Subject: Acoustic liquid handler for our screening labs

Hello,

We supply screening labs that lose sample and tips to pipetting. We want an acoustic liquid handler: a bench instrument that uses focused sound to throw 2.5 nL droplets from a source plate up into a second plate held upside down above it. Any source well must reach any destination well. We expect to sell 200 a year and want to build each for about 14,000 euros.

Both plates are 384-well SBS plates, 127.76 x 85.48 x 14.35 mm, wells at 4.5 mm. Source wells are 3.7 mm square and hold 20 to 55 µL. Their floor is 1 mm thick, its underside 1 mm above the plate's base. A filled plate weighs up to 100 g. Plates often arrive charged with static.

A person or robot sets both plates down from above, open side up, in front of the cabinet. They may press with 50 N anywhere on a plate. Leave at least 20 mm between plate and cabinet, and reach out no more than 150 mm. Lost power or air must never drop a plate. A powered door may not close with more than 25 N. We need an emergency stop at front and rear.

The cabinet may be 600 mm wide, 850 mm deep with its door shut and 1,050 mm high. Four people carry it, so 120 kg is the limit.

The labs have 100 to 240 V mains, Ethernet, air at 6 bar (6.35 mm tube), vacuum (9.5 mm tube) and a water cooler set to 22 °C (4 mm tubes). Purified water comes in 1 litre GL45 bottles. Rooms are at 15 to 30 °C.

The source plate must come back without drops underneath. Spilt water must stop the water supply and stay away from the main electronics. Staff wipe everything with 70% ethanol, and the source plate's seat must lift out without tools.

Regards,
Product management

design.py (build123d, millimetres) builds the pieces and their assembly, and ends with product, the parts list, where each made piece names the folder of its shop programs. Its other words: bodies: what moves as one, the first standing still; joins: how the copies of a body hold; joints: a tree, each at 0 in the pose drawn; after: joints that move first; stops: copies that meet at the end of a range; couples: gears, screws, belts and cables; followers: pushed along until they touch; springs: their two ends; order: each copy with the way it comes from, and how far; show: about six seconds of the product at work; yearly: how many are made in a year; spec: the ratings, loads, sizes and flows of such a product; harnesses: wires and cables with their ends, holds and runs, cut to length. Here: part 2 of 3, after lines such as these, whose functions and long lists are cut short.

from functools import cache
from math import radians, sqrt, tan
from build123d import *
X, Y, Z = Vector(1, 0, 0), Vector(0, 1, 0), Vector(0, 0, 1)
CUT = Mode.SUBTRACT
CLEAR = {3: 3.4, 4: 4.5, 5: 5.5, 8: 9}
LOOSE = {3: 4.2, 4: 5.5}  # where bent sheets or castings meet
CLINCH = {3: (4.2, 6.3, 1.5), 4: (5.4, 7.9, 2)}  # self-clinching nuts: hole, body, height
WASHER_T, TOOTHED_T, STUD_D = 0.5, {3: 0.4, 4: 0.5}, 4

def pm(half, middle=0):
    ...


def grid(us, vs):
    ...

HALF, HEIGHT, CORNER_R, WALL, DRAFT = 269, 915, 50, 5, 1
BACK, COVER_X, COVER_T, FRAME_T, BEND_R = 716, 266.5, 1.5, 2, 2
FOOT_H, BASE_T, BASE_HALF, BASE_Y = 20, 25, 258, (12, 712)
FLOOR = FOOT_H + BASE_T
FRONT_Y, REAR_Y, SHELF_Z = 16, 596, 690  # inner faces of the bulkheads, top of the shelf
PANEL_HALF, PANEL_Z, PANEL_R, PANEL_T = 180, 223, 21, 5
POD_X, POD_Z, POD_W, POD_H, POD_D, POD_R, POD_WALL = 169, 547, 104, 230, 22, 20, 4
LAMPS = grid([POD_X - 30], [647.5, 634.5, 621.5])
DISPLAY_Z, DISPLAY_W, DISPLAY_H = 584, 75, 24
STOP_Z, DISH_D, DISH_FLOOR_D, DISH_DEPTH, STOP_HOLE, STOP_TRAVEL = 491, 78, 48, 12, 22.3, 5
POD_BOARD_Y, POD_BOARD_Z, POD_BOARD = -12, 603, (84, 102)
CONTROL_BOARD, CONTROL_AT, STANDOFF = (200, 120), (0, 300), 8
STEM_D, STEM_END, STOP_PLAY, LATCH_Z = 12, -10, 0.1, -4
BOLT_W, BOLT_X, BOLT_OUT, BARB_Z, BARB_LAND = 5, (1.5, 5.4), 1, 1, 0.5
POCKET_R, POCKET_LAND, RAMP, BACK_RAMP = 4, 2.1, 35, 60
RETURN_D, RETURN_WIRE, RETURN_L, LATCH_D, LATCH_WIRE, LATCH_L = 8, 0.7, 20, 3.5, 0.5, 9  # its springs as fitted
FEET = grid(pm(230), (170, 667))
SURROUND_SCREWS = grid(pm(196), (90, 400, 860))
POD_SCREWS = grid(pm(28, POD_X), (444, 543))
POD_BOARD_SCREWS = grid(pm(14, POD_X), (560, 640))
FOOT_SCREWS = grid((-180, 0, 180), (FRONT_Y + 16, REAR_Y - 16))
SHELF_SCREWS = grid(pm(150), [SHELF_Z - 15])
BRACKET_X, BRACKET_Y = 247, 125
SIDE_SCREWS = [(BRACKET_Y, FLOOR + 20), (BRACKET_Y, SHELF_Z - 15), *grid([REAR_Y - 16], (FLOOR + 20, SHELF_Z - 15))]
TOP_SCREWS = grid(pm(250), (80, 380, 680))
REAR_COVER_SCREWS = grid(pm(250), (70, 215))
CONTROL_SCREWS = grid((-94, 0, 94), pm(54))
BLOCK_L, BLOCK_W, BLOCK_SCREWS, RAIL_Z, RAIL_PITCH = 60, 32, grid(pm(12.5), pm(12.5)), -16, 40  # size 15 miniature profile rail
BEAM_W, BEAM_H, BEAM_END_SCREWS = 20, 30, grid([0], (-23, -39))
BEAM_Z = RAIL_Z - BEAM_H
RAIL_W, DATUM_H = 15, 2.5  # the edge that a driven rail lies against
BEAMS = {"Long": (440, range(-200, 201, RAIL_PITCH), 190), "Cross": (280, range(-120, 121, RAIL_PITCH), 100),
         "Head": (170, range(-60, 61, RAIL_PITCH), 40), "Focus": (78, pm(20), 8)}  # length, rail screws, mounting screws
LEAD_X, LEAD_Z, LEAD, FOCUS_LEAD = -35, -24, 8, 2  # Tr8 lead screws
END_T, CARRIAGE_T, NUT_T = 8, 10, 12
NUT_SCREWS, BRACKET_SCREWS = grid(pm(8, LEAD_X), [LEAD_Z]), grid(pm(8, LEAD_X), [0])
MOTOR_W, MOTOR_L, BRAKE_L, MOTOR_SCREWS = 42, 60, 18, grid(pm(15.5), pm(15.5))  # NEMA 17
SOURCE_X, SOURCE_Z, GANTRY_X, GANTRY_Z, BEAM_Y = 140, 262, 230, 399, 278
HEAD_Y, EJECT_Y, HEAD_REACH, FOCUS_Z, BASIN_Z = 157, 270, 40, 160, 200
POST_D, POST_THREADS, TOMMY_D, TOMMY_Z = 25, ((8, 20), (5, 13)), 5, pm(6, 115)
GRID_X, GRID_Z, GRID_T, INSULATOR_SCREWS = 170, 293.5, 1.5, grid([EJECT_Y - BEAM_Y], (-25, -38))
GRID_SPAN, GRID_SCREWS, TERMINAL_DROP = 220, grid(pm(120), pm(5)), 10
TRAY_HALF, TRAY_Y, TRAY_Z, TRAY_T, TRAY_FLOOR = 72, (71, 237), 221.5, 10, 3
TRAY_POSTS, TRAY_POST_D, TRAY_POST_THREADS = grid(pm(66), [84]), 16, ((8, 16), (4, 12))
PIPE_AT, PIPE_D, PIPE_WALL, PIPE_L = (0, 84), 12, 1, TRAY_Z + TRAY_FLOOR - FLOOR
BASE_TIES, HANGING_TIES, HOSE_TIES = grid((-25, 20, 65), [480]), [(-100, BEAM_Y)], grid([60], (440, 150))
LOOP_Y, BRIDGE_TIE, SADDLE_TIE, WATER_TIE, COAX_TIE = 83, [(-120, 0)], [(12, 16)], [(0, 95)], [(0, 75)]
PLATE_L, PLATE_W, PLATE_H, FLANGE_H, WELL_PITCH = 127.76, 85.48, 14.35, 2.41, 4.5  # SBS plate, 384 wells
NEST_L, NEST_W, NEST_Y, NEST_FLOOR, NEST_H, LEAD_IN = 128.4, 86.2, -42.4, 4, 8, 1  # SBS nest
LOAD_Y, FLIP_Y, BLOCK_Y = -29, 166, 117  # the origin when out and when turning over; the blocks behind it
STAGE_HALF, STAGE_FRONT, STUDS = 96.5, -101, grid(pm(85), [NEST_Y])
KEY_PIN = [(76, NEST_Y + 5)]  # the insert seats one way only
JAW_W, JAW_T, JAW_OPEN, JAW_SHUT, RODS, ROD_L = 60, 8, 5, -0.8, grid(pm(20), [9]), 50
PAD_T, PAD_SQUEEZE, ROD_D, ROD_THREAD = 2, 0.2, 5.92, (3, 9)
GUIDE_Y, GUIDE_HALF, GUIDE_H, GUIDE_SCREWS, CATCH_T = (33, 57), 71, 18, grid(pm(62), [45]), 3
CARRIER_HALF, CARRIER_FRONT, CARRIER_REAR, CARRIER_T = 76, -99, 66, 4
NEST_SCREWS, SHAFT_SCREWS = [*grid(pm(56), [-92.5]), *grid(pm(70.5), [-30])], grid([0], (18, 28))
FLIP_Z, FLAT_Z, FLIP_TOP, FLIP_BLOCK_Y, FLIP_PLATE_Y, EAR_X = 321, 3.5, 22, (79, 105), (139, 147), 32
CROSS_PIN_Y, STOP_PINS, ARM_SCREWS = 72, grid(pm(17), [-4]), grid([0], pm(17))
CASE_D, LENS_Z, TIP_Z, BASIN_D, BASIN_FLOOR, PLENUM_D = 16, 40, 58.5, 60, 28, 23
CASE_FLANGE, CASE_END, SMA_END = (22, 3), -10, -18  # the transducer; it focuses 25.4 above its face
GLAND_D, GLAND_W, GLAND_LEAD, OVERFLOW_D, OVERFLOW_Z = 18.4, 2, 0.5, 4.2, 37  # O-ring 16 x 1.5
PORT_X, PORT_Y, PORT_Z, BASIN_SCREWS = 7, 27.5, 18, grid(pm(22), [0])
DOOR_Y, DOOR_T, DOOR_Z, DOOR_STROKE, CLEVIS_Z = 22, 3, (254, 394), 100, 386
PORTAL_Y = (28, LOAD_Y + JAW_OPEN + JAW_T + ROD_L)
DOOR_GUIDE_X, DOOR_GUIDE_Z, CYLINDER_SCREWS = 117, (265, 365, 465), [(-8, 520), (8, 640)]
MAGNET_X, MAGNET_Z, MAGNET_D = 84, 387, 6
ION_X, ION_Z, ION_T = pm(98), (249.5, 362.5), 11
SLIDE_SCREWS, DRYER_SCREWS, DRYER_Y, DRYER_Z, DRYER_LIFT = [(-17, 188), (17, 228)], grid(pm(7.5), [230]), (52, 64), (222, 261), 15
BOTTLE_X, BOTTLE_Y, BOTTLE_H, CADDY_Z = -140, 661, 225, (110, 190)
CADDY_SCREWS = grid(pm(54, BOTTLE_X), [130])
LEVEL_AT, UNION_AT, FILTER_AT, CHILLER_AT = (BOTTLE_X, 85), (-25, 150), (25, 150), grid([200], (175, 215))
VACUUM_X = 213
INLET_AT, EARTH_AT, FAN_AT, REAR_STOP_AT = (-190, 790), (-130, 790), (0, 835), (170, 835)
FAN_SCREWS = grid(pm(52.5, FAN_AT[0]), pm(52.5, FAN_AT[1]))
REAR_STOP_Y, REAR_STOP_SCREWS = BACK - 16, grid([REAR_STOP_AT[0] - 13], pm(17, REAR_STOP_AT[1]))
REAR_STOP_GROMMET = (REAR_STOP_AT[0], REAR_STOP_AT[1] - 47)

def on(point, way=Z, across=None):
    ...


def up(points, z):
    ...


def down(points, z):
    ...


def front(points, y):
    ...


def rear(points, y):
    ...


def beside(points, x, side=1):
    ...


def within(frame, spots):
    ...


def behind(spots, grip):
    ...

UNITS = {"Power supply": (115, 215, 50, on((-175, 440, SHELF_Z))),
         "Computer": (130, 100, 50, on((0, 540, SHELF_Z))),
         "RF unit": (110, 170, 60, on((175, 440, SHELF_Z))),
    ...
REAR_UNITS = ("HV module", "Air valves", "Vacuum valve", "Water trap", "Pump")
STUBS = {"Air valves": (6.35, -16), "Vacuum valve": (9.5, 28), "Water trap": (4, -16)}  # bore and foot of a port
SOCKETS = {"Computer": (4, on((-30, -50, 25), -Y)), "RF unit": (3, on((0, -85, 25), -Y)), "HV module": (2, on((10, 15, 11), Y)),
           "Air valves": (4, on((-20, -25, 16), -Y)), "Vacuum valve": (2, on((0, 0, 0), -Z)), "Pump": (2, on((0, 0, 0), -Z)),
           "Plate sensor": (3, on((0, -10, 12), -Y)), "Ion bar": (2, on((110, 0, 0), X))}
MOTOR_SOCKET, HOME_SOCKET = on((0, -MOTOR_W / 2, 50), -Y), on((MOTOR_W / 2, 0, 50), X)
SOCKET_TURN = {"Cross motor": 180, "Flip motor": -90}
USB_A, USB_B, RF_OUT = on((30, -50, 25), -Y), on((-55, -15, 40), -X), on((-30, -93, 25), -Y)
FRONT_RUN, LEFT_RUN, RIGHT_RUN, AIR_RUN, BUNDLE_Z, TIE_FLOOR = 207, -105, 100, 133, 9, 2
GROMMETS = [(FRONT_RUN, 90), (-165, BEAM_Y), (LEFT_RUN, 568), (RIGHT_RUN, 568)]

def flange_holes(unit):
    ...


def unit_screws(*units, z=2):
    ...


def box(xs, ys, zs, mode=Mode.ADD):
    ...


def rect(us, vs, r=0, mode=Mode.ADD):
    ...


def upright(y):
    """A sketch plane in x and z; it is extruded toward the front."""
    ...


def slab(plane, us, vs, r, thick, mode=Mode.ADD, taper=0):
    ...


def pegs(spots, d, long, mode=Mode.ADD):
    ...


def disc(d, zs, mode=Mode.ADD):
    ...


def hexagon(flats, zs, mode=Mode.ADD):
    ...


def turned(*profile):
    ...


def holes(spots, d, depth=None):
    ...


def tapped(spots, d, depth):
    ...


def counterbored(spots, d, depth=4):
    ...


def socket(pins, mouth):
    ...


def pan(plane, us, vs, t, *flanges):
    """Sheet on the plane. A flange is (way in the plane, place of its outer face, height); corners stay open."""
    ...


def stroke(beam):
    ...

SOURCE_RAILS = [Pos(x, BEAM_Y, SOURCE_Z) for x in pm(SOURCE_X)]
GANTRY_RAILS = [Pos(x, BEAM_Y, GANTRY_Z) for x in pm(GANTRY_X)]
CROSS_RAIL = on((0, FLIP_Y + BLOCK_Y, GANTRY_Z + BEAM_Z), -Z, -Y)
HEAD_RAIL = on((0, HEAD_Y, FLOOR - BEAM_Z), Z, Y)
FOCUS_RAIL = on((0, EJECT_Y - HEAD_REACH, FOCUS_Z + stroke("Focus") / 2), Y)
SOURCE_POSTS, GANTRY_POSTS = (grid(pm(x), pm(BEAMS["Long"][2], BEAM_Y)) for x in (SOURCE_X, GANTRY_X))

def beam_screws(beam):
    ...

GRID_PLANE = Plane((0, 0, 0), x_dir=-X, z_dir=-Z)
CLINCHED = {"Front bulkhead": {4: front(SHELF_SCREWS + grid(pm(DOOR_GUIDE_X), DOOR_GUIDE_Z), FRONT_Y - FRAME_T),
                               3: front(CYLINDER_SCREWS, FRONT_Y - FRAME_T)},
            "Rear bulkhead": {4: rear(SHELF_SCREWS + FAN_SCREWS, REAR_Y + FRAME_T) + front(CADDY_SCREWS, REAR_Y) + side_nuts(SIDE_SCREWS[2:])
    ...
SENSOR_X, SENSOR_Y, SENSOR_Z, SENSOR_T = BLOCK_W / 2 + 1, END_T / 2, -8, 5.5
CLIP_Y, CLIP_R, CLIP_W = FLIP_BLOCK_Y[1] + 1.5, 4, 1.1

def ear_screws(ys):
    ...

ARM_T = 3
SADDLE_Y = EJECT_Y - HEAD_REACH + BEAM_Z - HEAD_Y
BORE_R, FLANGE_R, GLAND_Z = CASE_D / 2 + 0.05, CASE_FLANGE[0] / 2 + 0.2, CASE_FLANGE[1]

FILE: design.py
@cache
def make_grid():  # droplets fly through its middle slot; the flange takes the terminal
    with BuildPart() as p:
        pan(GRID_PLANE, (-GRID_SPAN / 2 - 20, GRID_X - 5), pm(10), GRID_T, (X, GRID_X + GRID_T, 16))
        for y in (-6, 0, 6):
            slab(GRID_PLANE, pm(58), pm(2, y), 1, GRID_T, CUT)
        holes(up(GRID_SCREWS, 0), 3)
        holes(beside([(0, -TERMINAL_DROP)], 0), CLEAR[3])
    return p.part


INSULATOR_ARM = 12


@cache
def make_grid_insulator():
    """Its arm reaches in over the stage's wing; the grid lies on it, and wide holes take up the span's scatter."""
    reach, high = GRID_X - SOURCE_X, GRID_Z - GRID_T - SOURCE_Z
    with BuildPart() as p:
        with BuildSketch(upright(10)) as outline:
            rect((BEAM_W / 2, reach), (BEAM_Z + 1, RAIL_Z - 2))
            rect((reach - 9, reach), (BEAM_Z + 1, high))
            rect((GRID_SPAN / 2 - SOURCE_X, reach), (high - INSULATOR_ARM, high))
            for corner, r in (((reach - 9, RAIL_Z), 5.5), ((reach - 9, high - INSULATOR_ARM), 5.5), ((reach, high), BEND_R + 1)):
                fillet(outline.vertices().sort_by_distance(corner)[0], r)
        extrude(amount=20)
        counterbored(beside([(0, z) for _, z in INSULATOR_SCREWS], reach), 4, 8)
        tapped(beside([(0, high + GRID_T - TERMINAL_DROP)], reach), 3, 10)
        holes(up([(x - SOURCE_X, y) for x, y in GRID_SCREWS[2:]], high), LOOSE[3])
    return p.part


# Bought parts
@cache
def make_cap_screw(d, long):
    head, key = {3: (5.5, 2.5), 4: (7, 3), 5: (8.5, 4), 8: (13, 6)}[d]
    with BuildPart() as p:
        disc(d, (-long, 0))
        disc(head, (0, d))
        hexagon(key, (0.45 * d, d), CUT)
    return p.part


@cache
def make_button_screw(d, long):
    with BuildPart() as p:
        turned((0, -long), (d / 2, -long), (d / 2, 0), (0.95 * d, 0), (0.9 * d, 0.2 * d), (0.4 * d, 0.55 * d), (0, 0.55 * d))
        hexagon(d / 2 + 0.5, (0.2 * d, d), CUT)
    return p.part


@cache
def make_nut(d, flats, high):
    with BuildPart() as p:
        hexagon(flats, (0, high))
        Hole(d / 2)
    return p.part


@cache
def make_round(*steps, bore=0):
    """A plain round part from (diameter, from, to) steps."""
    with BuildPart() as p:
        for d, *zs in steps:
            disc(d, zs)
        if bore:
            Hole(bore / 2, 500)
    return p.part


def make_insert(d, long):
    return make_round((d + 1, -long, 0), bore=d)


def make_clinch_nut(d):
    hole, body, high = CLINCH[d]
    return make_round((hole, -0.9, 0), (body, 0, high), bore=d)


def rail_section(long, play=0, mode=Mode.ADD):
    for half, zs in ((RAIL_W / 2, (RAIL_Z, -10 + play)), (6.5, (-10, -8)), (RAIL_W / 2, (-8 - play, -6 + play))):
        box(pm(half + play), pm(long / 2), zs, mode)


@cache
def make_rail(beam):
    with BuildPart() as p:
        rail_section(BEAMS[beam][0] - 1)
        counterbored(up(grid([0], BEAMS[beam][1]), -6), 3, 4.5)
    return p.part


@cache
def make_rail_block():
    with BuildPart() as p:
        box(pm(BLOCK_W / 2), pm(BLOCK_L / 2), (-12, 0))
        rail_section(BLOCK_L, 0.02, CUT)
        holes(up(BLOCK_SCREWS, 0), 3, 4)
    return p.part


@cache
def make_motor(shaft, socket_turn=0, brake=0):
    with BuildPart() as p:
        slab(Plane.XY, pm(MOTOR_W / 2), pm(MOTOR_W / 2), 4, MOTOR_L + brake)
        disc(22, (-2, 0))
        Hole(shaft / 2 + 0.03, 30)
        holes(up(MOTOR_SCREWS, 0), 3, 4.5)
        socket(4, Rot(0, 0, socket_turn) * MOTOR_SOCKET)
        socket(3, HOME_SOCKET)
    return p.part


def make_lead_screw(beam):
    end = -BEAMS[beam][0] - END_T
    return make_round((8, end - 2, 30), (4.96, end - END_T, end - 2))


@cache
def make_lead_nut():
    with BuildPart() as p:
        add(make_round((22, 0, 3.5), (10.2, -NUT_T, 0), bore=8))
        holes(PolarLocations(8, 4).locations, CLEAR[3])
    return p.part


@cache
def make_e_clip():
    with BuildPart() as p:
        add(make_round((16, 0, 1), bore=8))
        box((0, 8), pm(3.4), (0, 1), CUT)
    return p.part


@cache
def make_microplate():
    with BuildPart() as p:
        slab(Plane.XY, pm(PLATE_L / 2), pm(PLATE_W / 2), 3, FLANGE_H)
        slab(Plane.XY, pm(62), pm(41), 2, PLATE_H)
        box(pm(60.5), pm(39.5), (0, 1), CUT)
        with Locations((0, 0, 2)), GridLocations(WELL_PITCH, WELL_PITCH, 24, 16):
            Box(3.7, 3.7, PLATE_H, align=(Align.CENTER, Align.CENTER, Align.MIN), mode=CUT)
    return p.part


@cache
def make_unit(unit):
    wide, long, high, _ = UNITS[unit]
    with BuildPart() as p:
        slab(Plane.XY, pm(wide / 2), pm(long / 2), 2, high)
        slab(Plane.XY, pm(wide / 2 + 11), pm(long / 2), 2, 2)
        holes(up(flange_holes(unit), 0), CLEAR[4])
        if unit in SOCKETS:
            socket(*SOCKETS[unit])
        if unit in STUBS:
            bore, foot = STUBS[unit]
            add(make_round((14, foot, foot + 16), bore=bore))
        if unit == "Water trap":
            pegs(rear([(0, 27)], long / 2), 44, 70)  # bowl
        if unit == "Computer":
            box(pm(9), (long / 2, long / 2 + 5), pm(8, 25))
            box(pm(6), (long / 2 - 10, long / 2 + 5), pm(4, 25), CUT)  # RJ45
            with Locations(USB_A):
                Box(12.5, 5.1, 25, mode=CUT)  # USB-A
        if unit == "RF unit":
            pegs([RF_OUT * Pos(0, 0, -8)], 6.35, 8)  # SMA
            with Locations(USB_B):
                Box(8.5, 7.8, 19, mode=CUT)  # USB-B
    return p.part


@cache
def make_door_cylinder():
    with BuildPart() as p:
        box(pm(12), pm(6, DOOR_Y), (510, 650))
        box((10, 12), pm(2, DOOR_Y), (510, 650), CUT)  # sensor slot
        holes(down([(0, DOOR_Y)], 510), 4.1, DOOR_STROKE + 30)
        holes(rear(CYLINDER_SCREWS, DOOR_Y), CLEAR[3])
    return p.part


@cache
def make_door_rod():
    with BuildPart() as p:
        box(pm(5), pm(4.5, DOOR_Y), (CLEVIS_Z - 6, CLEVIS_Z + 18))
        box(pm(5), pm(DOOR_T / 2, DOOR_Y), DOOR_Z, CUT)
        pegs(down([(0, DOOR_Y)], 540), 4, 140)
        holes(rear([(0, CLEVIS_Z)], DOOR_Y), 3)
        pegs(rear([(0, CLEVIS_Z)], DOOR_Y), CLEAR[3], 5, CUT)
    return p.part


@cache
def make_dryer_slide():
    with BuildPart() as p:
        box(pm(22), (PORTAL_Y[1], 46), (180, 236))
        box((20, 22), pm(2, 40), (180, 236), CUT)  # sensor slot
        box(pm(5.05), (39.95, 46), (190, 215 + DRYER_LIFT), CUT)
        holes(rear(SLIDE_SCREWS, 40), CLEAR[3])
    return p.part


@cache
def make_dryer_table():
    with BuildPart() as p:
        box(pm(12), (46.5, DRYER_Y[0]), (190, 236))
        box(pm(5), (40, 47), (190, 215))
        holes(rear(DRYER_SCREWS, 40), 3)
    return p.part


@cache
def make_piston_sensor():
    with BuildPart() as p:
        box(pm(2), pm(10), (0, 4))
    return p.part


@cache
def make_home_sensor():
    with BuildPart() as p:
        box((-22, 6), pm(4), (0, SENSOR_T))
        Hole(CLEAR[3] / 2)
    return p.part


@cache
def make_transducer():
    with BuildPart() as p:
        disc(CASE_D, (CASE_END, LENS_Z))
        disc(CASE_FLANGE[0], (0, CASE_FLANGE[1]))
        disc(6.35, (SMA_END, CASE_END))  # SMA
    return p.part


@cache
def make_ion_bar():
    with BuildPart() as p:
        Box(220, ION_T, ION_T)
        pegs(up(grid(range(-60, 61, 20), [0]), ION_T / 2), 1, 3)
        socket(*SOCKETS["Ion bar"])
        holes(rear(grid(ION_X, [0]), 0), CLEAR[3])
    return p.part


@cache
def make_barb(r, land, back=0):
    """A bolt's nose or its pocket, with a ramp below. A twist cams the bolt in by the round flank."""
    foot = -land - BOLT_OUT / tan(radians(RAMP))
    with BuildPart() as p:
        turned((0, back), (0, foot), (r - BOLT_OUT, foot), (r, -land), (r, 0), (r - BOLT_OUT, back))
    return Pos(STEM_D / 2 + BOLT_OUT - r, 0, BARB_Z) * p.part


@cache
def make_stop_switch():
    with BuildPart() as p:
        add(make_round((28, 0, 4), (22, -14, 0), (20, -42, -14)))
        Hole((STEM_D + STOP_PLAY) / 2, STOP_TRAVEL - STEM_END)
        Hole(RETURN_D / 2 + 2 * STOP_PLAY, RETURN_L - STEM_END)  # the return spring's seat
        for travel, back in ((0, 0), (STOP_TRAVEL, BOLT_OUT / tan(radians(BACK_RAMP)))):  # the bolts' pockets, out and latched
            with Locations((0, 0, LATCH_Z - travel)), PolarLocations(0, 2):
                add(make_barb(POCKET_R, POCKET_LAND, back), mode=CUT)
    return p.part


@cache
def make_stop_button():
    with BuildPart() as p:
        add(make_round((STEM_D, STEM_END, 4 + STOP_TRAVEL), (30, 4 + STOP_TRAVEL, 17)))
        fillet(p.edges().sort_by(Axis.Z)[-1], 4)
        with Locations((0, 0, LATCH_Z)):  # the bolts' guide
            Box(2 * STEM_D, BOLT_W + STOP_PLAY, BOLT_W + STOP_PLAY, mode=CUT)
    return p.part


@cache
def make_latch_bolt():
    with BuildPart() as p:
        box(BOLT_X, pm(BOLT_W / 2), pm(BOLT_W / 2))
        add(make_barb(BOLT_W / 2, BARB_LAND))
        holes([on((0, 0, 0), -X)], LATCH_D + 2 * STOP_PLAY, LATCH_L / 2)
    return p.part


@cache
def make_lamp():
    with BuildPart() as p:
        add(make_round((9, 0, 2), (8, 2, 11)))
        fillet(p.edges().sort_by(Axis.Z)[-1], 3)
    return p.part


@cache
def make_display():
    with BuildPart() as p:
        box(pm(40), pm(18), (0, 5.5))
        box(pm(DISPLAY_W / 2 - 0.5), pm(DISPLAY_H / 2 - 0.5), (0, 9.5))
    return p.part


@cache
def make_fan():
    with BuildPart() as p:
        slab(Plane.XY, pm(60), pm(60), 6, 25)
        Hole(57)
        disc(42, (0, 24))
        with PolarLocations(39, 7), Locations(Pos(0, 0, 12) * Rot(40, 0, 0)):
            Box(39, 24, 1.5)
        holes(up(grid(pm(52.5), pm(52.5)), 0), CLEAR[4])
    return p.part


@cache
def make_mains_inlet():
    with BuildPart() as p:
        slab(Plane.XY, pm(16), pm(26), 2, 2)
        slab(Plane.XY, pm(13.9), pm(23.9), 1, -30)
        box(pm(14.4), pm(5), (-5, -FRAME_T))
        slab(Plane.XY.offset(2), pm(12.2), (-21, -4.5), 2, -17, CUT)
        for x, y in ((-7, -15), (0, -11), (7, -15)):
            box(pm(1, x), pm(2, y), (-15, -3 if x else 0))
        box(pm(9), (8, 20), (2, 5))
    return p.part


@cache
def make_bottle():
    with BuildPart() as p:
        turned((0, 0), (46, 0), (50.5, 5), (50.5, 155), (22.5, 198), (22.5, BOTTLE_H), (15, BOTTLE_H), (15, 200), (47.5, 154), (47.5, 4), (0, 4))
    return p.part


@cache
def make_stopper():
    with BuildPart() as p:
        add(make_round((29.8, -8, 0), (41, 0, 3), (30, 3, 12)))
        pegs(down([(-7, 0)], 0), 4, BOTTLE_H - 10)  # dip tube
        holes(up([*grid(pm(7), [0]), (0, 8)], 0), 2.5)  # draw, return, vent
    return p.part


@cache
def make_bottle_cap():
    with BuildPart() as p:
        turned((22.5, -19), (27, -19), (27, 6), (16, 6), (16, 3), (22.5, 3))
    return p.part


@cache
def make_coupling():
    with BuildPart() as p:
        turned((5, 0), (10, 0), (10, 25), (2.5, 25), (2.5, 13), (5, 13))
    return p.part


@cache
def make_tie_mount():
    with BuildPart() as p:
        box(pm(8), pm(8), (0, 1.5))
        box(pm(4), pm(2.5), (0, 5))
        box(pm(2.5), pm(2.5), (1.5, 3.5), CUT)
    return p.part


@cache
def make_tie_saddle():
    with BuildPart() as p:
        box(pm(5), pm(7.5), (0, 7))
        box(pm(5), pm(4.2), (TIE_FLOOR, 7), CUT)
        box(pm(2.5), pm(7.5), (4, 5.5), CUT)
        Hole(CLEAR[4] / 2)
    return p.part


@cache
def make_filter_port():
    with BuildPart() as p:
        add(make_round((12, -14, 0), (17, 0, 12), bore=2.5))
        disc(6, (2, 12), CUT)
    return p.part


@cache
def make_o_ring():
    with BuildPart() as p:
        Torus((CASE_D + GLAND_D) / 4, 0.75)
    return p.part


# The pieces, placed in the order in which they go together. Screws on slides and door are set with thread lock
places, holds, bodies = {}, {}, {"frame": []}
order, joins, joints, stops, couples, followers, springs, harnesses = [], [], [], [], [], [], [], []


def put(piece, spots=Pos(), body="frame", way=None, travel=32, join=None, together=False):
    """Places copies; they come from along their own z unless a way or path is given. Returns the last one's name."""
    for spot in spots if isinstance(spots, list) else [spots]:
        places.setdefault(piece, []).append(spot)
        name = f"{piece}-{len(places[piece])}"
        bodies.setdefault(body, []).append(name)
        comes = way or Plane(spot).z_dir
        if isinstance(comes, list):
            order.append({"put": [name], "path": comes})
        elif together and comes == order[-1]["from"]:
            order[-1]["put"].append(name)
        else:
            order.append({"put": [name], "from": comes, "travel": travel})
        if join:
            joins.append([name, *join])
        together = True
    return name


def built_aside(group, start, way, travel=60):
    order[start:] = [{"group": group, "steps": order[start:]}, {"put": ["@" + group], "from": way, "travel": travel}]


def joint(name, kind, parent, at, axis, span=None, **more):
    joints.append({"name": name, "type": kind, "on": parent, "moves": name, "at": at, "axis": axis, **({"range": span} if span else {}), **more})


def fit_rail(beam, frame, block_y, fixed, moving, driven=True):
    put(f"{beam} beam" if driven else "Follower beam", frame, fixed)
    put("Screw M5x30", within(frame * Pos(0, 0, -8), beam_screws(beam)), fixed)
    put(f"{beam} rail", frame, fixed)
    put("Screw M3x10", within(frame, up(grid([0], BEAMS[beam][1]), -10.5)), fixed)
    return put("Rail block", frame * Pos(0, block_y, 0), moving, -Plane(frame).y_dir, BEAMS[beam][0] / 2 + block_y + BLOCK_L)


def fit_slide(name, beam, frame, block_y, fixed, lead=LEAD):
    """A rail with its motor, lead screw, nut, end bearing and home sensor."""
    block, end, along = fit_rail(beam, frame, block_y, fixed, name), BEAMS[beam][0] / 2, Plane(frame).y_dir
    motor, nut = (frame * on((LEAD_X, y, LEAD_Z), Y) for y in (end + END_T, block_y + NUT_T / 2))
    bearing, rotor = frame * on((LEAD_X, -end - END_T, LEAD_Z), -Y), name + " screw"
    start = len(order)
    far = put("Motor plate", frame * Pos(0, end, 0), fixed, along)
    sensor = frame * on((SENSOR_X, end + SENSOR_Y, SENSOR_Z), X)
    put("Home sensor", sensor, fixed)
    put("Screw M3x12", sensor * Pos(0, 0, SENSOR_T), fixed)
    put(f"{beam} motor", motor, fixed, travel=2 * end + 20)
    screw = put(f"{beam} lead screw", motor, rotor, together=True)
    put("Screw M3x12", within(motor, down(MOTOR_SCREWS, -END_T)), fixed)
    built_aside(name + " drive", start, Plane(frame).z_dir)
    put("Screw M4x16", within(frame, rear(BEAM_END_SCREWS, end + END_T)), fixed)
    start = len(order)
    put("Nut bracket", frame * Pos(0, block_y, 0), name)
    runner = put("Lead nut" if lead == LEAD else "Focus nut", nut, name)
    put("Screw M3x10", within(frame, rear(NUT_SCREWS, block_y + NUT_T / 2 + 3.5)), name)
    built_aside(name + " nut", start, -along, end + block_y + 40)
    near = put("Bearing plate", frame * Pos(0, -end - END_T, 0), fixed, -along)
    put("Screw M4x16", within(frame, front(BEAM_END_SCREWS, -end - END_T)), fixed)
    put("End bearing", bearing, fixed, join=(near, "press"))
    put("End bearing ring", bearing, rotor, join=(screw, "glue"), together=True)  # retaining compound
    span = pm(stroke(beam) / 2, -block_y)
    joint(name, "slide", fixed, (frame * Pos(0, block_y, -8)).position, along, span)
    joint(rotor, "hinge", fixed, motor.position, -along, [360 * s / lead for s in span])
    stops.extend({"joint": name, "at": s, "between": [block, plate]} for s, plate in zip(span, (near, far)))
    couples.append({"follows": name, "drive": rotor, "ratio": lead / 360, "between": [runner, screw], "starts": lead // 2})


def screw_carriage(block, body, driven=True, grip=CARRIAGE_T - 4):
    if grip == CARRIAGE_T:
        put("Washer M3", within(block, up(BLOCK_SCREWS, grip)), body)
    put(f"Screw M3x{grip + 4}", within(block, up(BLOCK_SCREWS, grip + WASHER_T)), body)
    if driven:
        put(f"Screw M4x{grip + 10}", within(block, up(BRACKET_SCREWS, grip)), body)


def fit_jaw(kind, nest, parent, opened):
    """Springs shut the jaw on the plate; the door frame holds its catch back when the stage is out."""
    name, start, back, jaw = kind.lower() + " jaw", len(order), Plane(nest).y_dir, nest * Pos(0, opened, 0)
    face = put("Jaw", jaw, name)
    put("Jaw rod", within(jaw, rear(RODS, JAW_T)), name)
    put("Screw M3x10", within(jaw, front(RODS, PAD_T + 3.2)), name)
    for seat, end in zip(within(jaw, rear(RODS, JAW_T)), within(nest, rear(RODS, GUIDE_Y[0]))):
        springs.append({"copy": put(kind + " spring", seat, parent), "from": [name, seat.position], "to": [parent, end.position]})
    guide = put("Jaw guide", nest, parent, back)
    catch = put(kind + " catch", jaw * Pos(0, JAW_T + ROD_L, 0), name, back)
    put("Screw M3x10", within(jaw, rear(RODS, JAW_T + ROD_L + CATCH_T)), name)
    put("Jaw pad", jaw, name, -back, join=(face, "glue"))
    built_aside(name, start, Plane(nest).z_dir)
    put("Screw M4x20", within(nest, up(GUIDE_SCREWS, GUIDE_H - 4)), parent)
    joint(name, "slide", parent, (nest * Pos(0, GUIDE_Y[0], RODS[0][1])).position, back, (JAW_SHUT - opened, JAW_OPEN - opened))
    stops.append({"joint": name, "at": JAW_SHUT - opened, "between": [catch, guide]})
    followers.append({"joint": name, "between": [catch, "Door frame-1"], "toward": -1})


def fit_units(*units):
    for unit in units:
        put(unit, UNITS[unit][3])
        put("Button M4x8", unit_screws(unit), travel=UNITS[unit][2] + 50)


def fit_stop(name, seat):
    """The switch comes assembled. One spring pushes its button out; another spreads two bolts, which ride over ramps and latch it."""
    unit, out = seat * Pos(0, 0, 1), Plane(seat).z_dir
    sides = {f"{name} bolt {n + 1}": unit * Pos(0, 0, LATCH_Z) * Rot(0, 0, 180 * n) for n in range(2)}
    floor, stem = (unit * Pos(0, 0, z) for z in (STEM_END - RETURN_L, STEM_END))
    first, second = ([side, (spot * Pos(LATCH_L / 2, 0, 0)).position] for side, spot in sides.items())
    put("Stop legend", seat)
    switch = put("Stop switch", unit, travel=60)
    put("Stop button", unit, name, together=True)
    joint(name, "slide", "frame", seat.position, -out, (0, STOP_TRAVEL))
    for side, spot in sides.items():
        bolt = put("Latch bolt", spot, side, out, together=True)
        joint(side, "slide", name, spot.position, -Plane(spot).x_dir, (0, BOLT_OUT))
        followers.append({"joint": side, "between": [bolt, switch], "toward": -1})
    springs.append({"copy": put("Return spring", floor, together=True), "from": ["frame", floor.position], "to": [name, stem.position]})
    springs.append({"copy": put("Latch spring", unit * on((-LATCH_L / 2, 0, LATCH_Z), X), name, out, together=True), "from": second, "to": first})
    put("Stop nut", seat * on((0, 0, -2), -Z), travel=60)


def hold(row, mount, spot, along):
    """A bundle's ties are named by their row and a count."""
    count = sum(name.startswith(row) for name in holds) + 1
    holds[f"{row}{count}"] = {"tie": mount, "at": spot.position, "along": along}


def fit_ties(host, row, along, spots):
    """Adhesive mounts, for a bundle that lies still."""
    for spot in spots:
        mount = put("Tie mount", on(spot.position, Plane(spot).z_dir, along), join=(host + "-1", "glue"))
        hold(row, mount, spot * Pos(0, 0, BUNDLE_Z), along)


def fit_saddles(row, along, spots, body="frame"):
    """Screwed mounts, for a bundle that moves or hangs."""
    for spot in spots:
        mount = put("Tie saddle", on(spot.position, Plane(spot).z_dir, along), body)
        put("Button M4x8", spot * Pos(0, 0, TIE_FLOOR), body)
        hold(row, mount, spot * Pos(0, 0, BUNDLE_Z), along)


def fit_through(piece, spots, t):
    put(piece, spots)
    put("Panel nut", behind(spots, t))


def fit_sheet(piece, place=Pos(), way=None):
    """A sheet with its clinch nuts; given a way, they are pressed in before it is brought."""
    start, sheet = len(order), put(piece, place)
    for d, spots in CLINCHED[piece].items():
        put(f"Clinch nut M{d}", within(place, spots), join=(sheet, "press"))
    if way:
        built_aside(sheet.lower(), start, way)


def fit_earthed(d, long, spots, way=None):
    """Toothed washers bite through the coat and earth the sheet."""
    put(f"Toothed washer M{d}", spots, way=way)
    put(f"Button M{d}x{long}", [spot * Pos(0, 0, TOOTHED_T[d]) for spot in spots], way=way)


# Base
put("Base")
for foot in down(FEET, FOOT_H):
    start, name = len(order), put("Foot", foot)
    put("Foot nut", foot, way=Z, travel=45)
    built_aside(name.lower(), start, -Z)
put("Source post", up(SOURCE_POSTS, FLOOR))
put("Gantry post", up(GANTRY_POSTS, FLOOR))
put("Tray post", up(TRAY_POSTS, FLOOR))
put("Screw M8x30", down(SOURCE_POSTS + GANTRY_POSTS + TRAY_POSTS, FOOT_H + 9))
fit_units("Leak sensor")
fit_ties("Base", "b", Y, up([(LEFT_RUN, 500), (-126, 365), (-143, 230)], FLOOR))
fit_saddles("k", Y, up(BASE_TIES, FLOOR))
built_aside("base", 0, Z)

# Head
HEAD = Pos(0, EJECT_Y, BASIN_Z)
fit_slide("head", "Head", HEAD_RAIL, 0, "frame")
start = len(order)
put("Head saddle", Pos(HEAD_RAIL.position), "head")
fit_saddles("h", X, within(Pos(HEAD_RAIL.position), rear(SADDLE_TIE, SADDLE_Y)), "head")
fit_slide("focus", "Focus", FOCUS_RAIL, stroke("Focus") / 2, "head", FOCUS_LEAD)
put("Focus bracket", HEAD, "focus", Y)
screw_carriage(FOCUS_RAIL * Pos(0, stroke("Focus") / 2, 0), "focus", grip=CARRIAGE_T)
fit_saddles("h", Y, within(HEAD, up(WATER_TIE, 0) + down(COAX_TIE, -CARRIAGE_T)), "focus")
built_aside("focus slide", start, Z)
screw_carriage(HEAD_RAIL, "head", grip=CARRIAGE_T)
start = len(order)
put("Transducer", HEAD, "focus")
put("O ring", HEAD * Pos(0, 0, GLAND_Z + GLAND_W / 2), "focus", travel=LENS_Z)
put("Basin", HEAD, "focus")
put("Nozzle", HEAD, "focus")
put("Water fitting", within(HEAD, rear(grid(pm(PORT_X), [PORT_Z]), PORT_Y)), "focus")
built_aside("transducer", start, Z)
put("Screw M4x20", within(HEAD, down(BASIN_SCREWS, -CARRIAGE_T)), "focus")
start = len(order)
put("Drip tray", Pos(0, 0, TRAY_Z))
put("Drain pipe", Pos(*PIPE_AT, FLOOR), way=-Z, join=("Drip tray-1", "glue"))
built_aside("drip tray", start, Z, PIPE_L)
put("Screw M4x16", up(TRAY_POSTS, TRAY_Z + TRAY_T - 4))

# Source stage and grid
SOURCE, OUT = Pos(0, LOAD_Y, SOURCE_Z + CARRIAGE_T), LOAD_Y + BLOCK_Y - BEAM_Y
fit_rail("Long", SOURCE_RAILS[0], OUT, "frame", "source", driven=False)
fit_slide("source", "Long", SOURCE_RAILS[1], OUT, "frame")
put("Source stage", SOURCE, "source")
for driven, rail in enumerate(SOURCE_RAILS):
    screw_carriage(rail * Pos(0, OUT, 0), "source", driven)
put("Locating stud", within(SOURCE, up(STUDS, 0)), "source", join=("Source stage-1", "press"))
put("Key pin", within(SOURCE, up(KEY_PIN, -CARRIAGE_T)), "source", join=("Source stage-1", "press"))
fit_jaw("Source", SOURCE, "source", JAW_OPEN)
for side in pm(1):
    put("Grid insulator", on((side * SOURCE_X, EJECT_Y, SOURCE_Z), Z, X * side), way=X * side)
    put("Screw M4x20", beside([(EJECT_Y, SOURCE_Z + z) for _, z in INSULATOR_SCREWS], GRID_X - 8, side))
put("Grid", Pos(0, EJECT_Y, GRID_Z))
UNDER_ARMS = Pos(0, EJECT_Y, GRID_Z - GRID_T - INSULATOR_ARM)
put("Washer M3", within(UNDER_ARMS, down(GRID_SCREWS, 0)), way=[Z * -90, Y * 400])
put("Screw M3x14", within(UNDER_ARMS, down(GRID_SCREWS, -WASHER_T)), way=[Z * -90, Y * 400])
put("Screw M3x10", beside([(EJECT_Y, GRID_Z - TERMINAL_DROP)], GRID_X + GRID_T, -1))

# Gantry and destination gripper
FLIP, PARKED = Pos(0, FLIP_Y, FLIP_Z), FLIP_Y + BLOCK_Y - BEAM_Y
OVER = FLIP * Rot(0, 180, 0)
GRIPPER = OVER * Pos(0, 0, FLAT_Z + CARRIER_T)
fit_rail("Long", GANTRY_RAILS[0], PARKED, "frame", "gantry", driven=False)
fit_slide("gantry", "Long", GANTRY_RAILS[1], PARKED, "frame")
bridge_start = len(order)
put("Bridge", Pos(0, FLIP_Y + BLOCK_Y, GANTRY_Z), "gantry")
fit_slide("cross", "Cross", CROSS_RAIL, 0, "gantry")
put("Cross carriage", FLIP, "cross", -Z)
screw_carriage(CROSS_RAIL, "cross")
fit_saddles("c", X, within(CROSS_RAIL, down([(-LOOP_Y, 0)], 0)), "cross")
start = len(order)
put("Flip block", FLIP, "cross")
put("Stop pin", within(FLIP, front(STOP_PINS, FLIP_BLOCK_Y[0] + 17)), "cross", join=("Flip block-1", "press"))
for seat in within(FLIP, front([(0, 0)], FLIP_BLOCK_Y[0]) + rear([(0, 0)], FLIP_BLOCK_Y[1])):
    put("Flip bearing", seat, "cross", join=("Flip block-1", "press"))
    put("Flip bearing ring", seat, "flip", join=("Flip shaft-1", "glue"), together=True)  # retaining compound
put("Flip shaft", OVER, "flip", -Y)
put("Stop pin", FLIP * on((-8, CROSS_PIN_Y, 0), X), "flip", join=("Flip shaft-1", "press"))
put("E clip", FLIP * on((0, CLIP_Y, 0), Y), "flip", -X, join=("Flip shaft-1", "snap"))
put("Coupling", FLIP * on((0, CLIP_Y + 4, 0), Y), "flip", join=("Flip shaft-1", "clamp"))
built_aside("flip spindle", start, -Z)
start = len(order)
put("Flip motor plate", FLIP, "cross")
FLIP_MOTOR = FLIP * on((0, FLIP_PLATE_Y[1], 0), Y)
put("Flip motor", FLIP_MOTOR, "cross")
put("Flip rotor", FLIP_MOTOR, "flip", join=("Coupling-1", "clamp"), together=True)
put("Screw M3x12", within(FLIP_MOTOR, down(MOTOR_SCREWS, -END_T)), "cross")
built_aside("flip drive", start, Y)
put("Screw M4x16", within(FLIP, ear_screws(FLIP_BLOCK_Y) + ear_screws(FLIP_PLATE_Y)), "cross")
put("Carrier", GRIPPER, "flip")
put("Button M4x12", within(GRIPPER, up(SHAFT_SCREWS, 0)), "flip")
put("Gripper nest", GRIPPER, "flip")
put("Screw M3x12", within(GRIPPER, up(NEST_SCREWS, NEST_H)), "flip")
fit_jaw("Gripper", GRIPPER, "flip", -PAD_SQUEEZE)
ARM = Pos(0, FLIP_Y + BLOCK_Y, GANTRY_Z + CARRIAGE_T)
put("Cable arm", ARM, "gantry")
put("Button M4x12", within(ARM, up(ARM_SCREWS, ARM_T)), "gantry")
fit_saddles("m", X, within(ARM, up(BRIDGE_TIE, 0) + up([(0, LOOP_Y)], ARM_T)), "gantry")
built_aside("bridge", bridge_start, Z)
for driven, rail in enumerate(GANTRY_RAILS):
    screw_carriage(rail * Pos(0, PARKED, 0), "gantry", driven)
SEATED = Pos(0, -PLATE_W / 2, NEST_FLOOR)
put("Destination plate", GRIPPER * SEATED, "destination plate", [Z * -10, X * -145, Z * 150])
# Without current the motor's spring brake holds the flip where it is
joint("flip", "hinge", "cross", (FLIP * Pos(0, FLIP_BLOCK_Y[0], 0)).position, -Y, (0, 180), holds_by=["Flip motor-1", "Flip rotor-1"])
stops += [{"joint": "flip", "at": 0, "between": ["Stop pin-3", "Stop pin-2"]}, {"joint": "flip", "at": 180, "between": ["Stop pin-3", "Stop pin-1"]}]

# Front: surround, pod, door, anti-static bars and dryer
front_start = len(order)
put("Surround")
put("Insert M4", rear(SURROUND_SCREWS, FRONT_Y - FRAME_T), join=("Surround-1", "overmould"))
put("Panel", way=-Y, join=("Surround-1", "glue"))
put("Vent strip", [on((0, WALL + 0.5, 0), Z, X * side) for side in pm(1)], way=Y, join=("Surround-1", "glue"))
pod_start = len(order)
put("Pod")
put("Insert M4", rear(POD_SCREWS, 0), join=("Pod-1", "overmould"))
put("Insert M3", rear(POD_BOARD_SCREWS, POD_BOARD_Y), join=("Pod-1", "overmould"))
put("Stop dish", on((POD_X, -POD_D, STOP_Z), -Y), join=("Pod-1", "glue"))
fit_stop("stop", on((POD_X, DISH_DEPTH - POD_D, STOP_Z), -Y))
start = len(order)
put("Pod board", on((POD_X, POD_BOARD_Y + 1.6, POD_BOARD_Z), -Y))
put("Display", on((POD_X, POD_BOARD_Y, DISPLAY_Z), -Y), join=("Pod board-1", "solder"))
for lamp, spot in zip(("Power lamp", "Warning lamp", "Fault lamp"), front(LAMPS, POD_BOARD_Y)):
    put(lamp, spot, join=("Pod board-1", "solder"))
built_aside("lamp board", start, Y)
put("Button M3x6", rear(POD_BOARD_SCREWS, POD_BOARD_Y + 1.6))
built_aside("pod", pod_start, -Y)
put("Button M4x16", rear(POD_SCREWS[:2], PANEL_T + WALL))
put("Button M4x12", rear(POD_SCREWS[2:], WALL))
fit_sheet("Front bulkhead", way=Y)
put("Button M4x8", rear(SURROUND_SCREWS, FRONT_Y))
put("Door guide", [on((side * DOOR_GUIDE_X, DOOR_Y, DOOR_GUIDE_Z[1]), Z, X * side) for side in pm(1)], way=Y)
put("Screw M4x16", rear(grid(pm(DOOR_GUIDE_X), DOOR_GUIDE_Z[2:]), PORTAL_Y[0]))
start = len(order)
put("Door", body="door")
put("Door magnet", rear([(MAGNET_X, MAGNET_Z)], DOOR_Y - DOOR_T / 2), "door", join=("Door-1", "glue"))
built_aside("door", start, Z, 230)
put("Door cylinder", travel=30)
put("Door rod", body="door", together=True)
put("Screw M3x16", rear(CYLINDER_SCREWS, PORTAL_Y[0]))
put("Piston sensor", on((10, DOOR_Y, 625), X), join=("Door cylinder-1", "clamp"))
put("Washer M3", rear([(0, CLEVIS_Z)], DOOR_Y + 4.5), "door")
put("Screw M3x10", rear([(0, CLEVIS_Z)], DOOR_Y + 4.5 + WASHER_T), "door")
put("Door frame", way=Y)
put("Button M4x22", rear(grid(pm(DOOR_GUIDE_X), DOOR_GUIDE_Z[:2]), PORTAL_Y[1]))
for z, way in zip(ION_Z, (Z, -Z)):  # the pins point at the passing plates, level with the frame's edges
    put("Ion bar", on((0, PORTAL_Y[1] + ION_T / 2, z), way), way=Y)
put("Screw M3x16", rear(grid(ION_X, ION_Z), PORTAL_Y[1] + ION_T))
fit_units("Plate sensor", "Door switch")
put("Dryer slide", way=Y)
put("Dryer table", body="dryer", way=Y, together=True)
put("Screw M3x16", rear(SLIDE_SCREWS, 46))
put("Piston sensor", on((20, 40, 218), X), join=("Dryer slide-1", "clamp"))
put("Dryer bar", body="dryer", way=Y)
put("Screw M3x16", rear(DRYER_SCREWS, DRYER_Y[1]), "dryer")
put("Vacuum fitting", down([(0, sum(DRYER_Y) / 2)], DRYER_Z[0]), "dryer")
fit_ties("Front bulkhead", "f", Z, rear(grid([FRONT_RUN], (630, 560, 460, 320)), FRONT_Y))
fit_ties("Front bulkhead", "a", Z, rear(grid([AIR_RUN], (580, 430, 280)), FRONT_Y))
fit_ties("Front bulkhead", "d", X, rear([(75, 630)], FRONT_Y))
fit_ties("Door frame", "d", X, rear([(80, 224)], PORTAL_Y[1]))
fit_ties("Front bulkhead", "v", X, rear([(125, 163)], FRONT_Y))
for post, (x, y) in enumerate(GANTRY_POSTS[2:], 3):  # the dryer's hose stays below the bar and ends lowest, at the trap
    hold("v", f"Gantry post-{post}", Pos(x - POST_D / 2 - 3.5, y, FLOOR + sum(TOMMY_Z) / 2), Y)
built_aside("front", front_start, -Y)
# Air moves both, the door with 15 N. Without current or air its valve shuts both ports and it stays; a spring lowers the dryer.
# The stages move only when the piston sensors say that their way is free
joint("door", "slide", "frame", (0, DOOR_Y, CLEVIS_Z), Z, (-DOOR_STROKE, 0), holds_by="load")
joint("dryer", "slide", "frame", (0, 44, 200), Z, (0, DRYER_LIFT), holds_by="load")
for name in bodies["door"]:
    piece, _, number = name.rpartition("-")
    places[piece][int(number) - 1] = Pos(0, 0, DOOR_STROKE) * places[piece][int(number) - 1]

# Shelf and rear bulkhead
fit_earthed(4, 12, up(FOOT_SCREWS[::2], FLOOR + FRAME_T), way=[Z * 60, Y * 26, X * 500])
start = len(order)
fit_sheet("Shelf")
put("Standoff", within(Pos(*CONTROL_AT), up(CONTROL_SCREWS, SHELF_Z - FRAME_T)), way=-Z, join=("Shelf-1", "press"))
put("Grommet", up(GROMMETS, SHELF_Z), join=("Shelf-1", "snap"))
put("Control board", Pos(*CONTROL_AT, SHELF_Z + STANDOFF))
put("Button M3x6", within(Pos(*CONTROL_AT), up(CONTROL_SCREWS, SHELF_Z + STANDOFF + 1.6)))
fit_units("Power supply", "Computer", "RF unit")
fit_ties("Shelf", "s", Y, up([*grid(pm(92), (410, 520)), (60, 190), (FRONT_RUN, 135)], SHELF_Z))
fit_ties("Shelf", "g", X, up([(-125, 250)], SHELF_Z))
fit_saddles("g", X, down(HANGING_TIES, SHELF_Z - FRAME_T))
fit_saddles("u", Y, down(HOSE_TIES, SHELF_Z - FRAME_T))
built_aside("shelf", start, Y)
put("Button M4x6", rear(SHELF_SCREWS, FRONT_Y + FRAME_T))
start = len(order)
fit_sheet("Rear bulkhead")
fit_units(*REAR_UNITS)
for piece, spot in (("Level sensor", LEVEL_AT), ("Tube union", UNION_AT), ("Filter port", FILTER_AT)):
    fit_through(piece, rear([spot], REAR_Y + FRAME_T), FRAME_T)
put("Filter", rear([FILTER_AT], REAR_Y + FRAME_T + 12))
put("Caddy", way=Y, travel=100)
put("Button M4x8", rear(CADDY_SCREWS, REAR_Y + 2 * FRAME_T), travel=110)
put("Mains inlet", rear([INLET_AT], REAR_Y + FRAME_T), travel=60, join=("Rear bulkhead-1", "snap"))
put("Earth stud", front([EARTH_AT], REAR_Y + FRAME_T), way=Y, join=("Rear bulkhead-1", "press"))  # clinched in bare metal
for k in range(3):  # each ring terminal lies between two nuts
    put("Toothed washer M4", front([EARTH_AT], REAR_Y - 4.5 * k))
    put("Earth nut", front([EARTH_AT], REAR_Y - 4.5 * k - TOOTHED_T[4]))
put("Fan", front([FAN_AT], REAR_Y))
put("Screw M4x30", front(FAN_SCREWS, REAR_Y - 25))
put("Grommet", rear([REAR_STOP_GROMMET], REAR_Y + FRAME_T), join=("Rear bulkhead-1", "snap"))
fit_sheet("Stop bracket", way=Y)
put("Button M4x8", front(REAR_STOP_SCREWS, REAR_Y))
fit_stop("rear stop", rear([REAR_STOP_AT], REAR_STOP_Y)[0])

fit_ties("Rear bulkhead", "l", Z, front(grid([LEFT_RUN], (630, 500, 370, 240, 140)), REAR_Y))
fit_ties("Rear bulkhead", "r", Z, front(grid([RIGHT_RUN], (630, 480, 330, 180)), REAR_Y))
fit_ties("Rear bulkhead", "w", X, rear([(-20, 250)], REAR_Y + FRAME_T))
fit_ties("Rear bulkhead", "v", Z, rear([(VACUUM_X, 335)], REAR_Y + FRAME_T))
built_aside("rear", start, Y)
fit_earthed(4, 12, up(FOOT_SCREWS[1::2], FLOOR + FRAME_T), way=[Z * 60, Y * -26, X * 500])
put("Button M4x8", front(SHELF_SCREWS, REAR_Y - FRAME_T), way=[Y * -60, Z * -30, X * 500])

# Bottle
NECK, CAP_TURN = Pos(BOTTLE_X, BOTTLE_Y, FLOOR + BOTTLE_H), 900
put("Bottle", Pos(BOTTLE_X, BOTTLE_Y, FLOOR), travel=160, join=("Base-1", "rests"))
put("Stopper", NECK, travel=BOTTLE_H, join=("Bottle-1", "rests"))  # the cap clamps it on the rim
put("Bottle cap", NECK, "cap")
joint("cap", "screw", "frame", NECK.position, Z, (0, CAP_TURN), pitch=4, comes_out=True)

# Covers
for side, cover in zip(pm(1), ("Left cover", "Right cover")):
    fit_sheet("Cover bracket", on((side * BRACKET_X, BRACKET_Y, FLOOR), Z, X * side), way=X * side)
    put("Button M4x12", up(grid([side * BRACKET_X], pm(12, BRACKET_Y)), FLOOR + FRAME_T), way=[Z * 50, X * side * 50])
    fit_sheet(cover, way=X * side)
    fit_earthed(4, 8, beside(SIDE_SCREWS, COVER_X, side))
put("Top cover")
fit_earthed(3, 6, up(TOP_SCREWS, HEIGHT))
start = len(order)
put("Light shield")
fit_through("Chiller coupling", rear(CHILLER_AT, BACK), COVER_T)
built_aside("light shield", start, Y)
fit_earthed(3, 6, rear(REAR_COVER_SCREWS, BACK))

# Insert and plates
LIFT = 20
put("Source insert", SOURCE, "insert")
put("Source plate", SOURCE * SEATED, "source plate")
joint("insert", "slide", "source", (SOURCE * SEATED).position, Z, (0, LIFT), comes_out=True)
joint("source plate", "slide", "insert", (SOURCE * SEATED).position, Z, (0, LIFT), comes_out=True)
joint("destination plate", "slide", "flip", (GRIPPER * SEATED).position, -Z, (0, LIFT), comes_out=True,
      holds_by="hand")  # only while it is lifted out; in the nest the sprung jaw holds it, face down too

# Wiring and tubes. The control board's sockets, from J1 on, with their nets and amps.
# Branches A to E have a fuse each; the stop switches cut A to D by two channels, and the door switch feeds the grid's supply
BUS = ("GND", "BUS_A", "BUS_B")
SENSORS = {name: name.upper().replace(" ", "_") for name in ("level", "plate", "leak", "door open", "dryer down")}
OUTLETS = {"supply": (("+24V_IN", "GND"), 6.5), "computer": (("+24V_E", *BUS), 0.8),
           **{axis: (("+24V_" + fuse, *BUS), 0.5) for axis, fuse in zip(("head", "focus", "source", "gantry", "cross"), "AABBC")},
           "flip": (("+24V_C", *BUS), 0.65), "rf": (("+24V_D", "GND", "TRIGGER"), 1.5), "air": (("+24V_A", "LIFT", "DROP", "DRYER"), 0.08),
           "vacuum": (("+24V_B", "VACUUM"), 0.17), "pump": (("+24V_B", "PUMP"), 0.25), "hv": (("+24V_DOOR", "GRID"), 0.04),
           "lower bar": (("+24V_C", "BARS"), 0.08), "upper bar": (("+24V_C", "BARS"), 0.08), "fan": (("+24V_E", "GND"), 0.12),
           **{name: (("+24V_E", "GND", signal), 0.02) for name, signal in SENSORS.items()},
           "pod": (("+5V", "GND", "SDA", "SCL", "WARNING", "FAULT"), 0.06), "door shut": (("+24V_A", "+24V_DOOR"), 0.04),
           "stop": (("+24V_E", "LINK_1", "GND", "LINK_2"), 0.03), "rear stop": (("COIL_1", "LINK_1", "COIL_2", "LINK_2"), 0.03)}
REFERENCE = {name: f"J{n}" for n, name in enumerate(OUTLETS, 1)}
COLOURS = ("red", "black", "white", "green", "yellow", "blue")
FRONT_WAY, GANTRY_WAY, LEFT_WAY, RIGHT_WAY = ((x, y, SHELF_Z) for x, y in GROMMETS)
MOTORS = {"head": ("Head motor", 1), "focus": ("Focus motor", 1), "source": ("Long motor", 1), "gantry": ("Long motor", 2),
          "cross": ("Cross motor", 1), "flip": ("Flip motor", 1)}


def end(piece, by, mouth, copy=1, **more):
    """A plug, terminal or fitting; its mouth is given in the piece's own frame."""
    face = Plane(places[piece][copy - 1] * mouth)
    return {"on": f"{piece}-{copy}", "by": by, "at": face.origin, "out": face.z_dir, "row": face.x_dir, **more}


def plug(unit, copy=1):
    return end(unit, f"JST XH {SOCKETS[unit][0]}", SOCKETS[unit][1], copy)


def port(piece, point, way=Z, copy=1):
    return end(piece, "fitting", on(point, way), copy)


ENDS = {**{ref: {"board": "Control board-1", "ref": ref, "keyed": "label"} for ref in REFERENCE.values()},
        **{axis: end(motor, "JST XH 4", Rot(0, 0, SOCKET_TURN.get(motor, 0)) * MOTOR_SOCKET, copy) for axis, (motor, copy) in MOTORS.items()},
        **{name: end("Stop switch", "ferrule", on((0, 0, -42), -Z), copy, pitch=4.5) for copy, name in enumerate(("stop", "rear stop"), 1)},
        "computer": plug("Computer"), "rf": plug("RF unit"), "air": plug("Air valves"), "vacuum": plug("Vacuum valve"), "pump": plug("Pump"),
        "hv": plug("HV module"), "plate": plug("Plate sensor"), "lower bar": plug("Ion bar"), "upper bar": plug("Ion bar", 2),
        "supply": end("Power supply", "ferrule", on((35, -95, 50)), pitch=9.5), "pod": {"board": "Pod board-1", "ref": "J1"},
        **{name: end("Piston sensor", "lead", on((0, 6, 4)), copy) for copy, name in enumerate(("door open", "dryer down"), 1)},
        "door shut": end("Door switch", "lead", on((0, -7, 6), -Y)), "leak": end("Leak sensor", "lead", on((0, 10, 8), Y)),
        "fan": end("Fan", "lead", on((-60, -40, 15), -X)), "level": end("Level sensor", "lead", on((0, 0, -25), -Z))}
holds["fork"] = {"at": (INLET_AT[0], 525, 775), "along": Z}


def harness(name, runs, wires=(), cables=(), after="Bottle cap-1", **own):
    """It carries the nets of each outlet that its runs name."""
    named = [stop for run in runs for stop in (run["via"] if isinstance(run, dict) else run)]
    wires = list(wires)
    for outlet, (nets, amps) in OUTLETS.items():
        if outlet in named:
            size = "AWG18" if amps > 3 else "AWG24 flex"
            wires += [[net, f"{REFERENCE[outlet]}.{pin}", f"{outlet}.{pin}", f"{size} {colour}", amps]
                      for pin, (net, colour) in enumerate(zip(nets, COLOURS), 1)]
    harnesses.append({"name": name, "after": after, "runs": runs, "wires": wires, "cables": list(cables),
                      "ends": {key: spot for key, spot in {**ENDS, **own}.items() if key in named},
                      "holds": {key: spot for key, spot in holds.items() if key in named}})


def gather(tie, **lengths):
    """Runs from the control board to a bundle's first tie."""
    return [[REFERENCE[outlet.replace("_", " ")], long, tie] for outlet, long in lengths.items()]


def cable(kind, d, start="start", finish="finish"):
    return {"kind": kind, "d": d, "from": start, "to": finish}


def trunk(*via, cover="ties"):
    return {"via": via, "cover": cover}


def hoses(name, runs, d=4, after="Bottle cap-1", **ports):
    """The ports are given in pairs, one pair a hose."""
    names = list(ports)
    harness(name, runs, cables=[cable("PU hose", d, *pair) for pair in zip(names[::2], names[1::2])], after=after, **ports)


harness("Mains", [["inlet", 45, "fork", 31, "unit"], ["fork", 110, "earth"], ["fork", 105, "bond"]],
        [["L", "inlet.1", "unit.1", "0.75 mm2 brown", 3], ["N", "inlet.3", "unit.2", "0.75 mm2 blue", 3],
         ["PE", "inlet.2", "earth.1", "0.75 mm2 green-yellow"], ["PE", "bond.1", "unit.3", "0.75 mm2 green-yellow"]],
        inlet=end("Mains inlet", "spade 4.8", on((0, -10, -30), -Z), pitch=8),
        unit=end("Power supply", "ferrule", on((-15, 85, 50)), pitch=9.5),
        earth=end("Earth nut", "ring M4", on((0, 0, 3.2), -X, Z)), bond=end("Earth nut", "ring M4", on((0, 0, 3.2), -Y, Z), 2))
harness("Supply", gather("supply", supply=100))
harness("Computer", gather("computer", computer=180))
harness("Pulser", gather("rf", rf=130))
harness("Echo data", [["start", 90, "finish"]], cables=[cable("USB cable", 4)],
        start=end("Computer", "USB-A", USB_A), finish=end("RF unit", "USB-B", USB_B))
harness("Front", [*gather("s5", lower_bar=120, upper_bar=110, plate=100, door_open=95, dryer_down=90, pod=85, door_shut=85, stop=85),
                  trunk("s5", 185, "s6", 150, FRONT_WAY, "f1", 70, "f2", 100, "f3", 140, "f4"),
                  ["f1", 75, "pod"], ["f1", 150, "d1", 65, "door open"], ["f2", 105, "stop"], ["f3", 210, "plate"], ["f3", 160, "door shut"],
                  ["f3", 160, "upper bar"], ["f4", 145, "lower bar"], ["f4", 185, "d2", 62, "dryer down"]])
harness("Gantry", [*gather("g1", cross=65, flip=80),
                   trunk("g1", 135, GANTRY_WAY, "g2", 420, (10, BEAM_Y, 550), "m1", 250, (-160, 325, 430), "m2", 230, (90, 366, 390), "c1", cover="braid"),
                   ["m1", 110, "cross"], ["c1", 85, "flip"]])
harness("Left", [*gather("s1", head=85, level=85, leak=90, hv=100, air=110, fan=120),
                 trunk("s1", 110, "s2", 125, LEFT_WAY, "l1", 130, "l2", 130, "l3", 130, "l4", 100, "l5", 145, "b1", 140, "b2", 140, "b3"),
                 ["b3", 140, "head"], ["b2", 85, "leak"], ["s2", 150, "fan"], ["l1", 110, "air"], ["l3", 105, "hv"], ["l5", 90, "level"]])
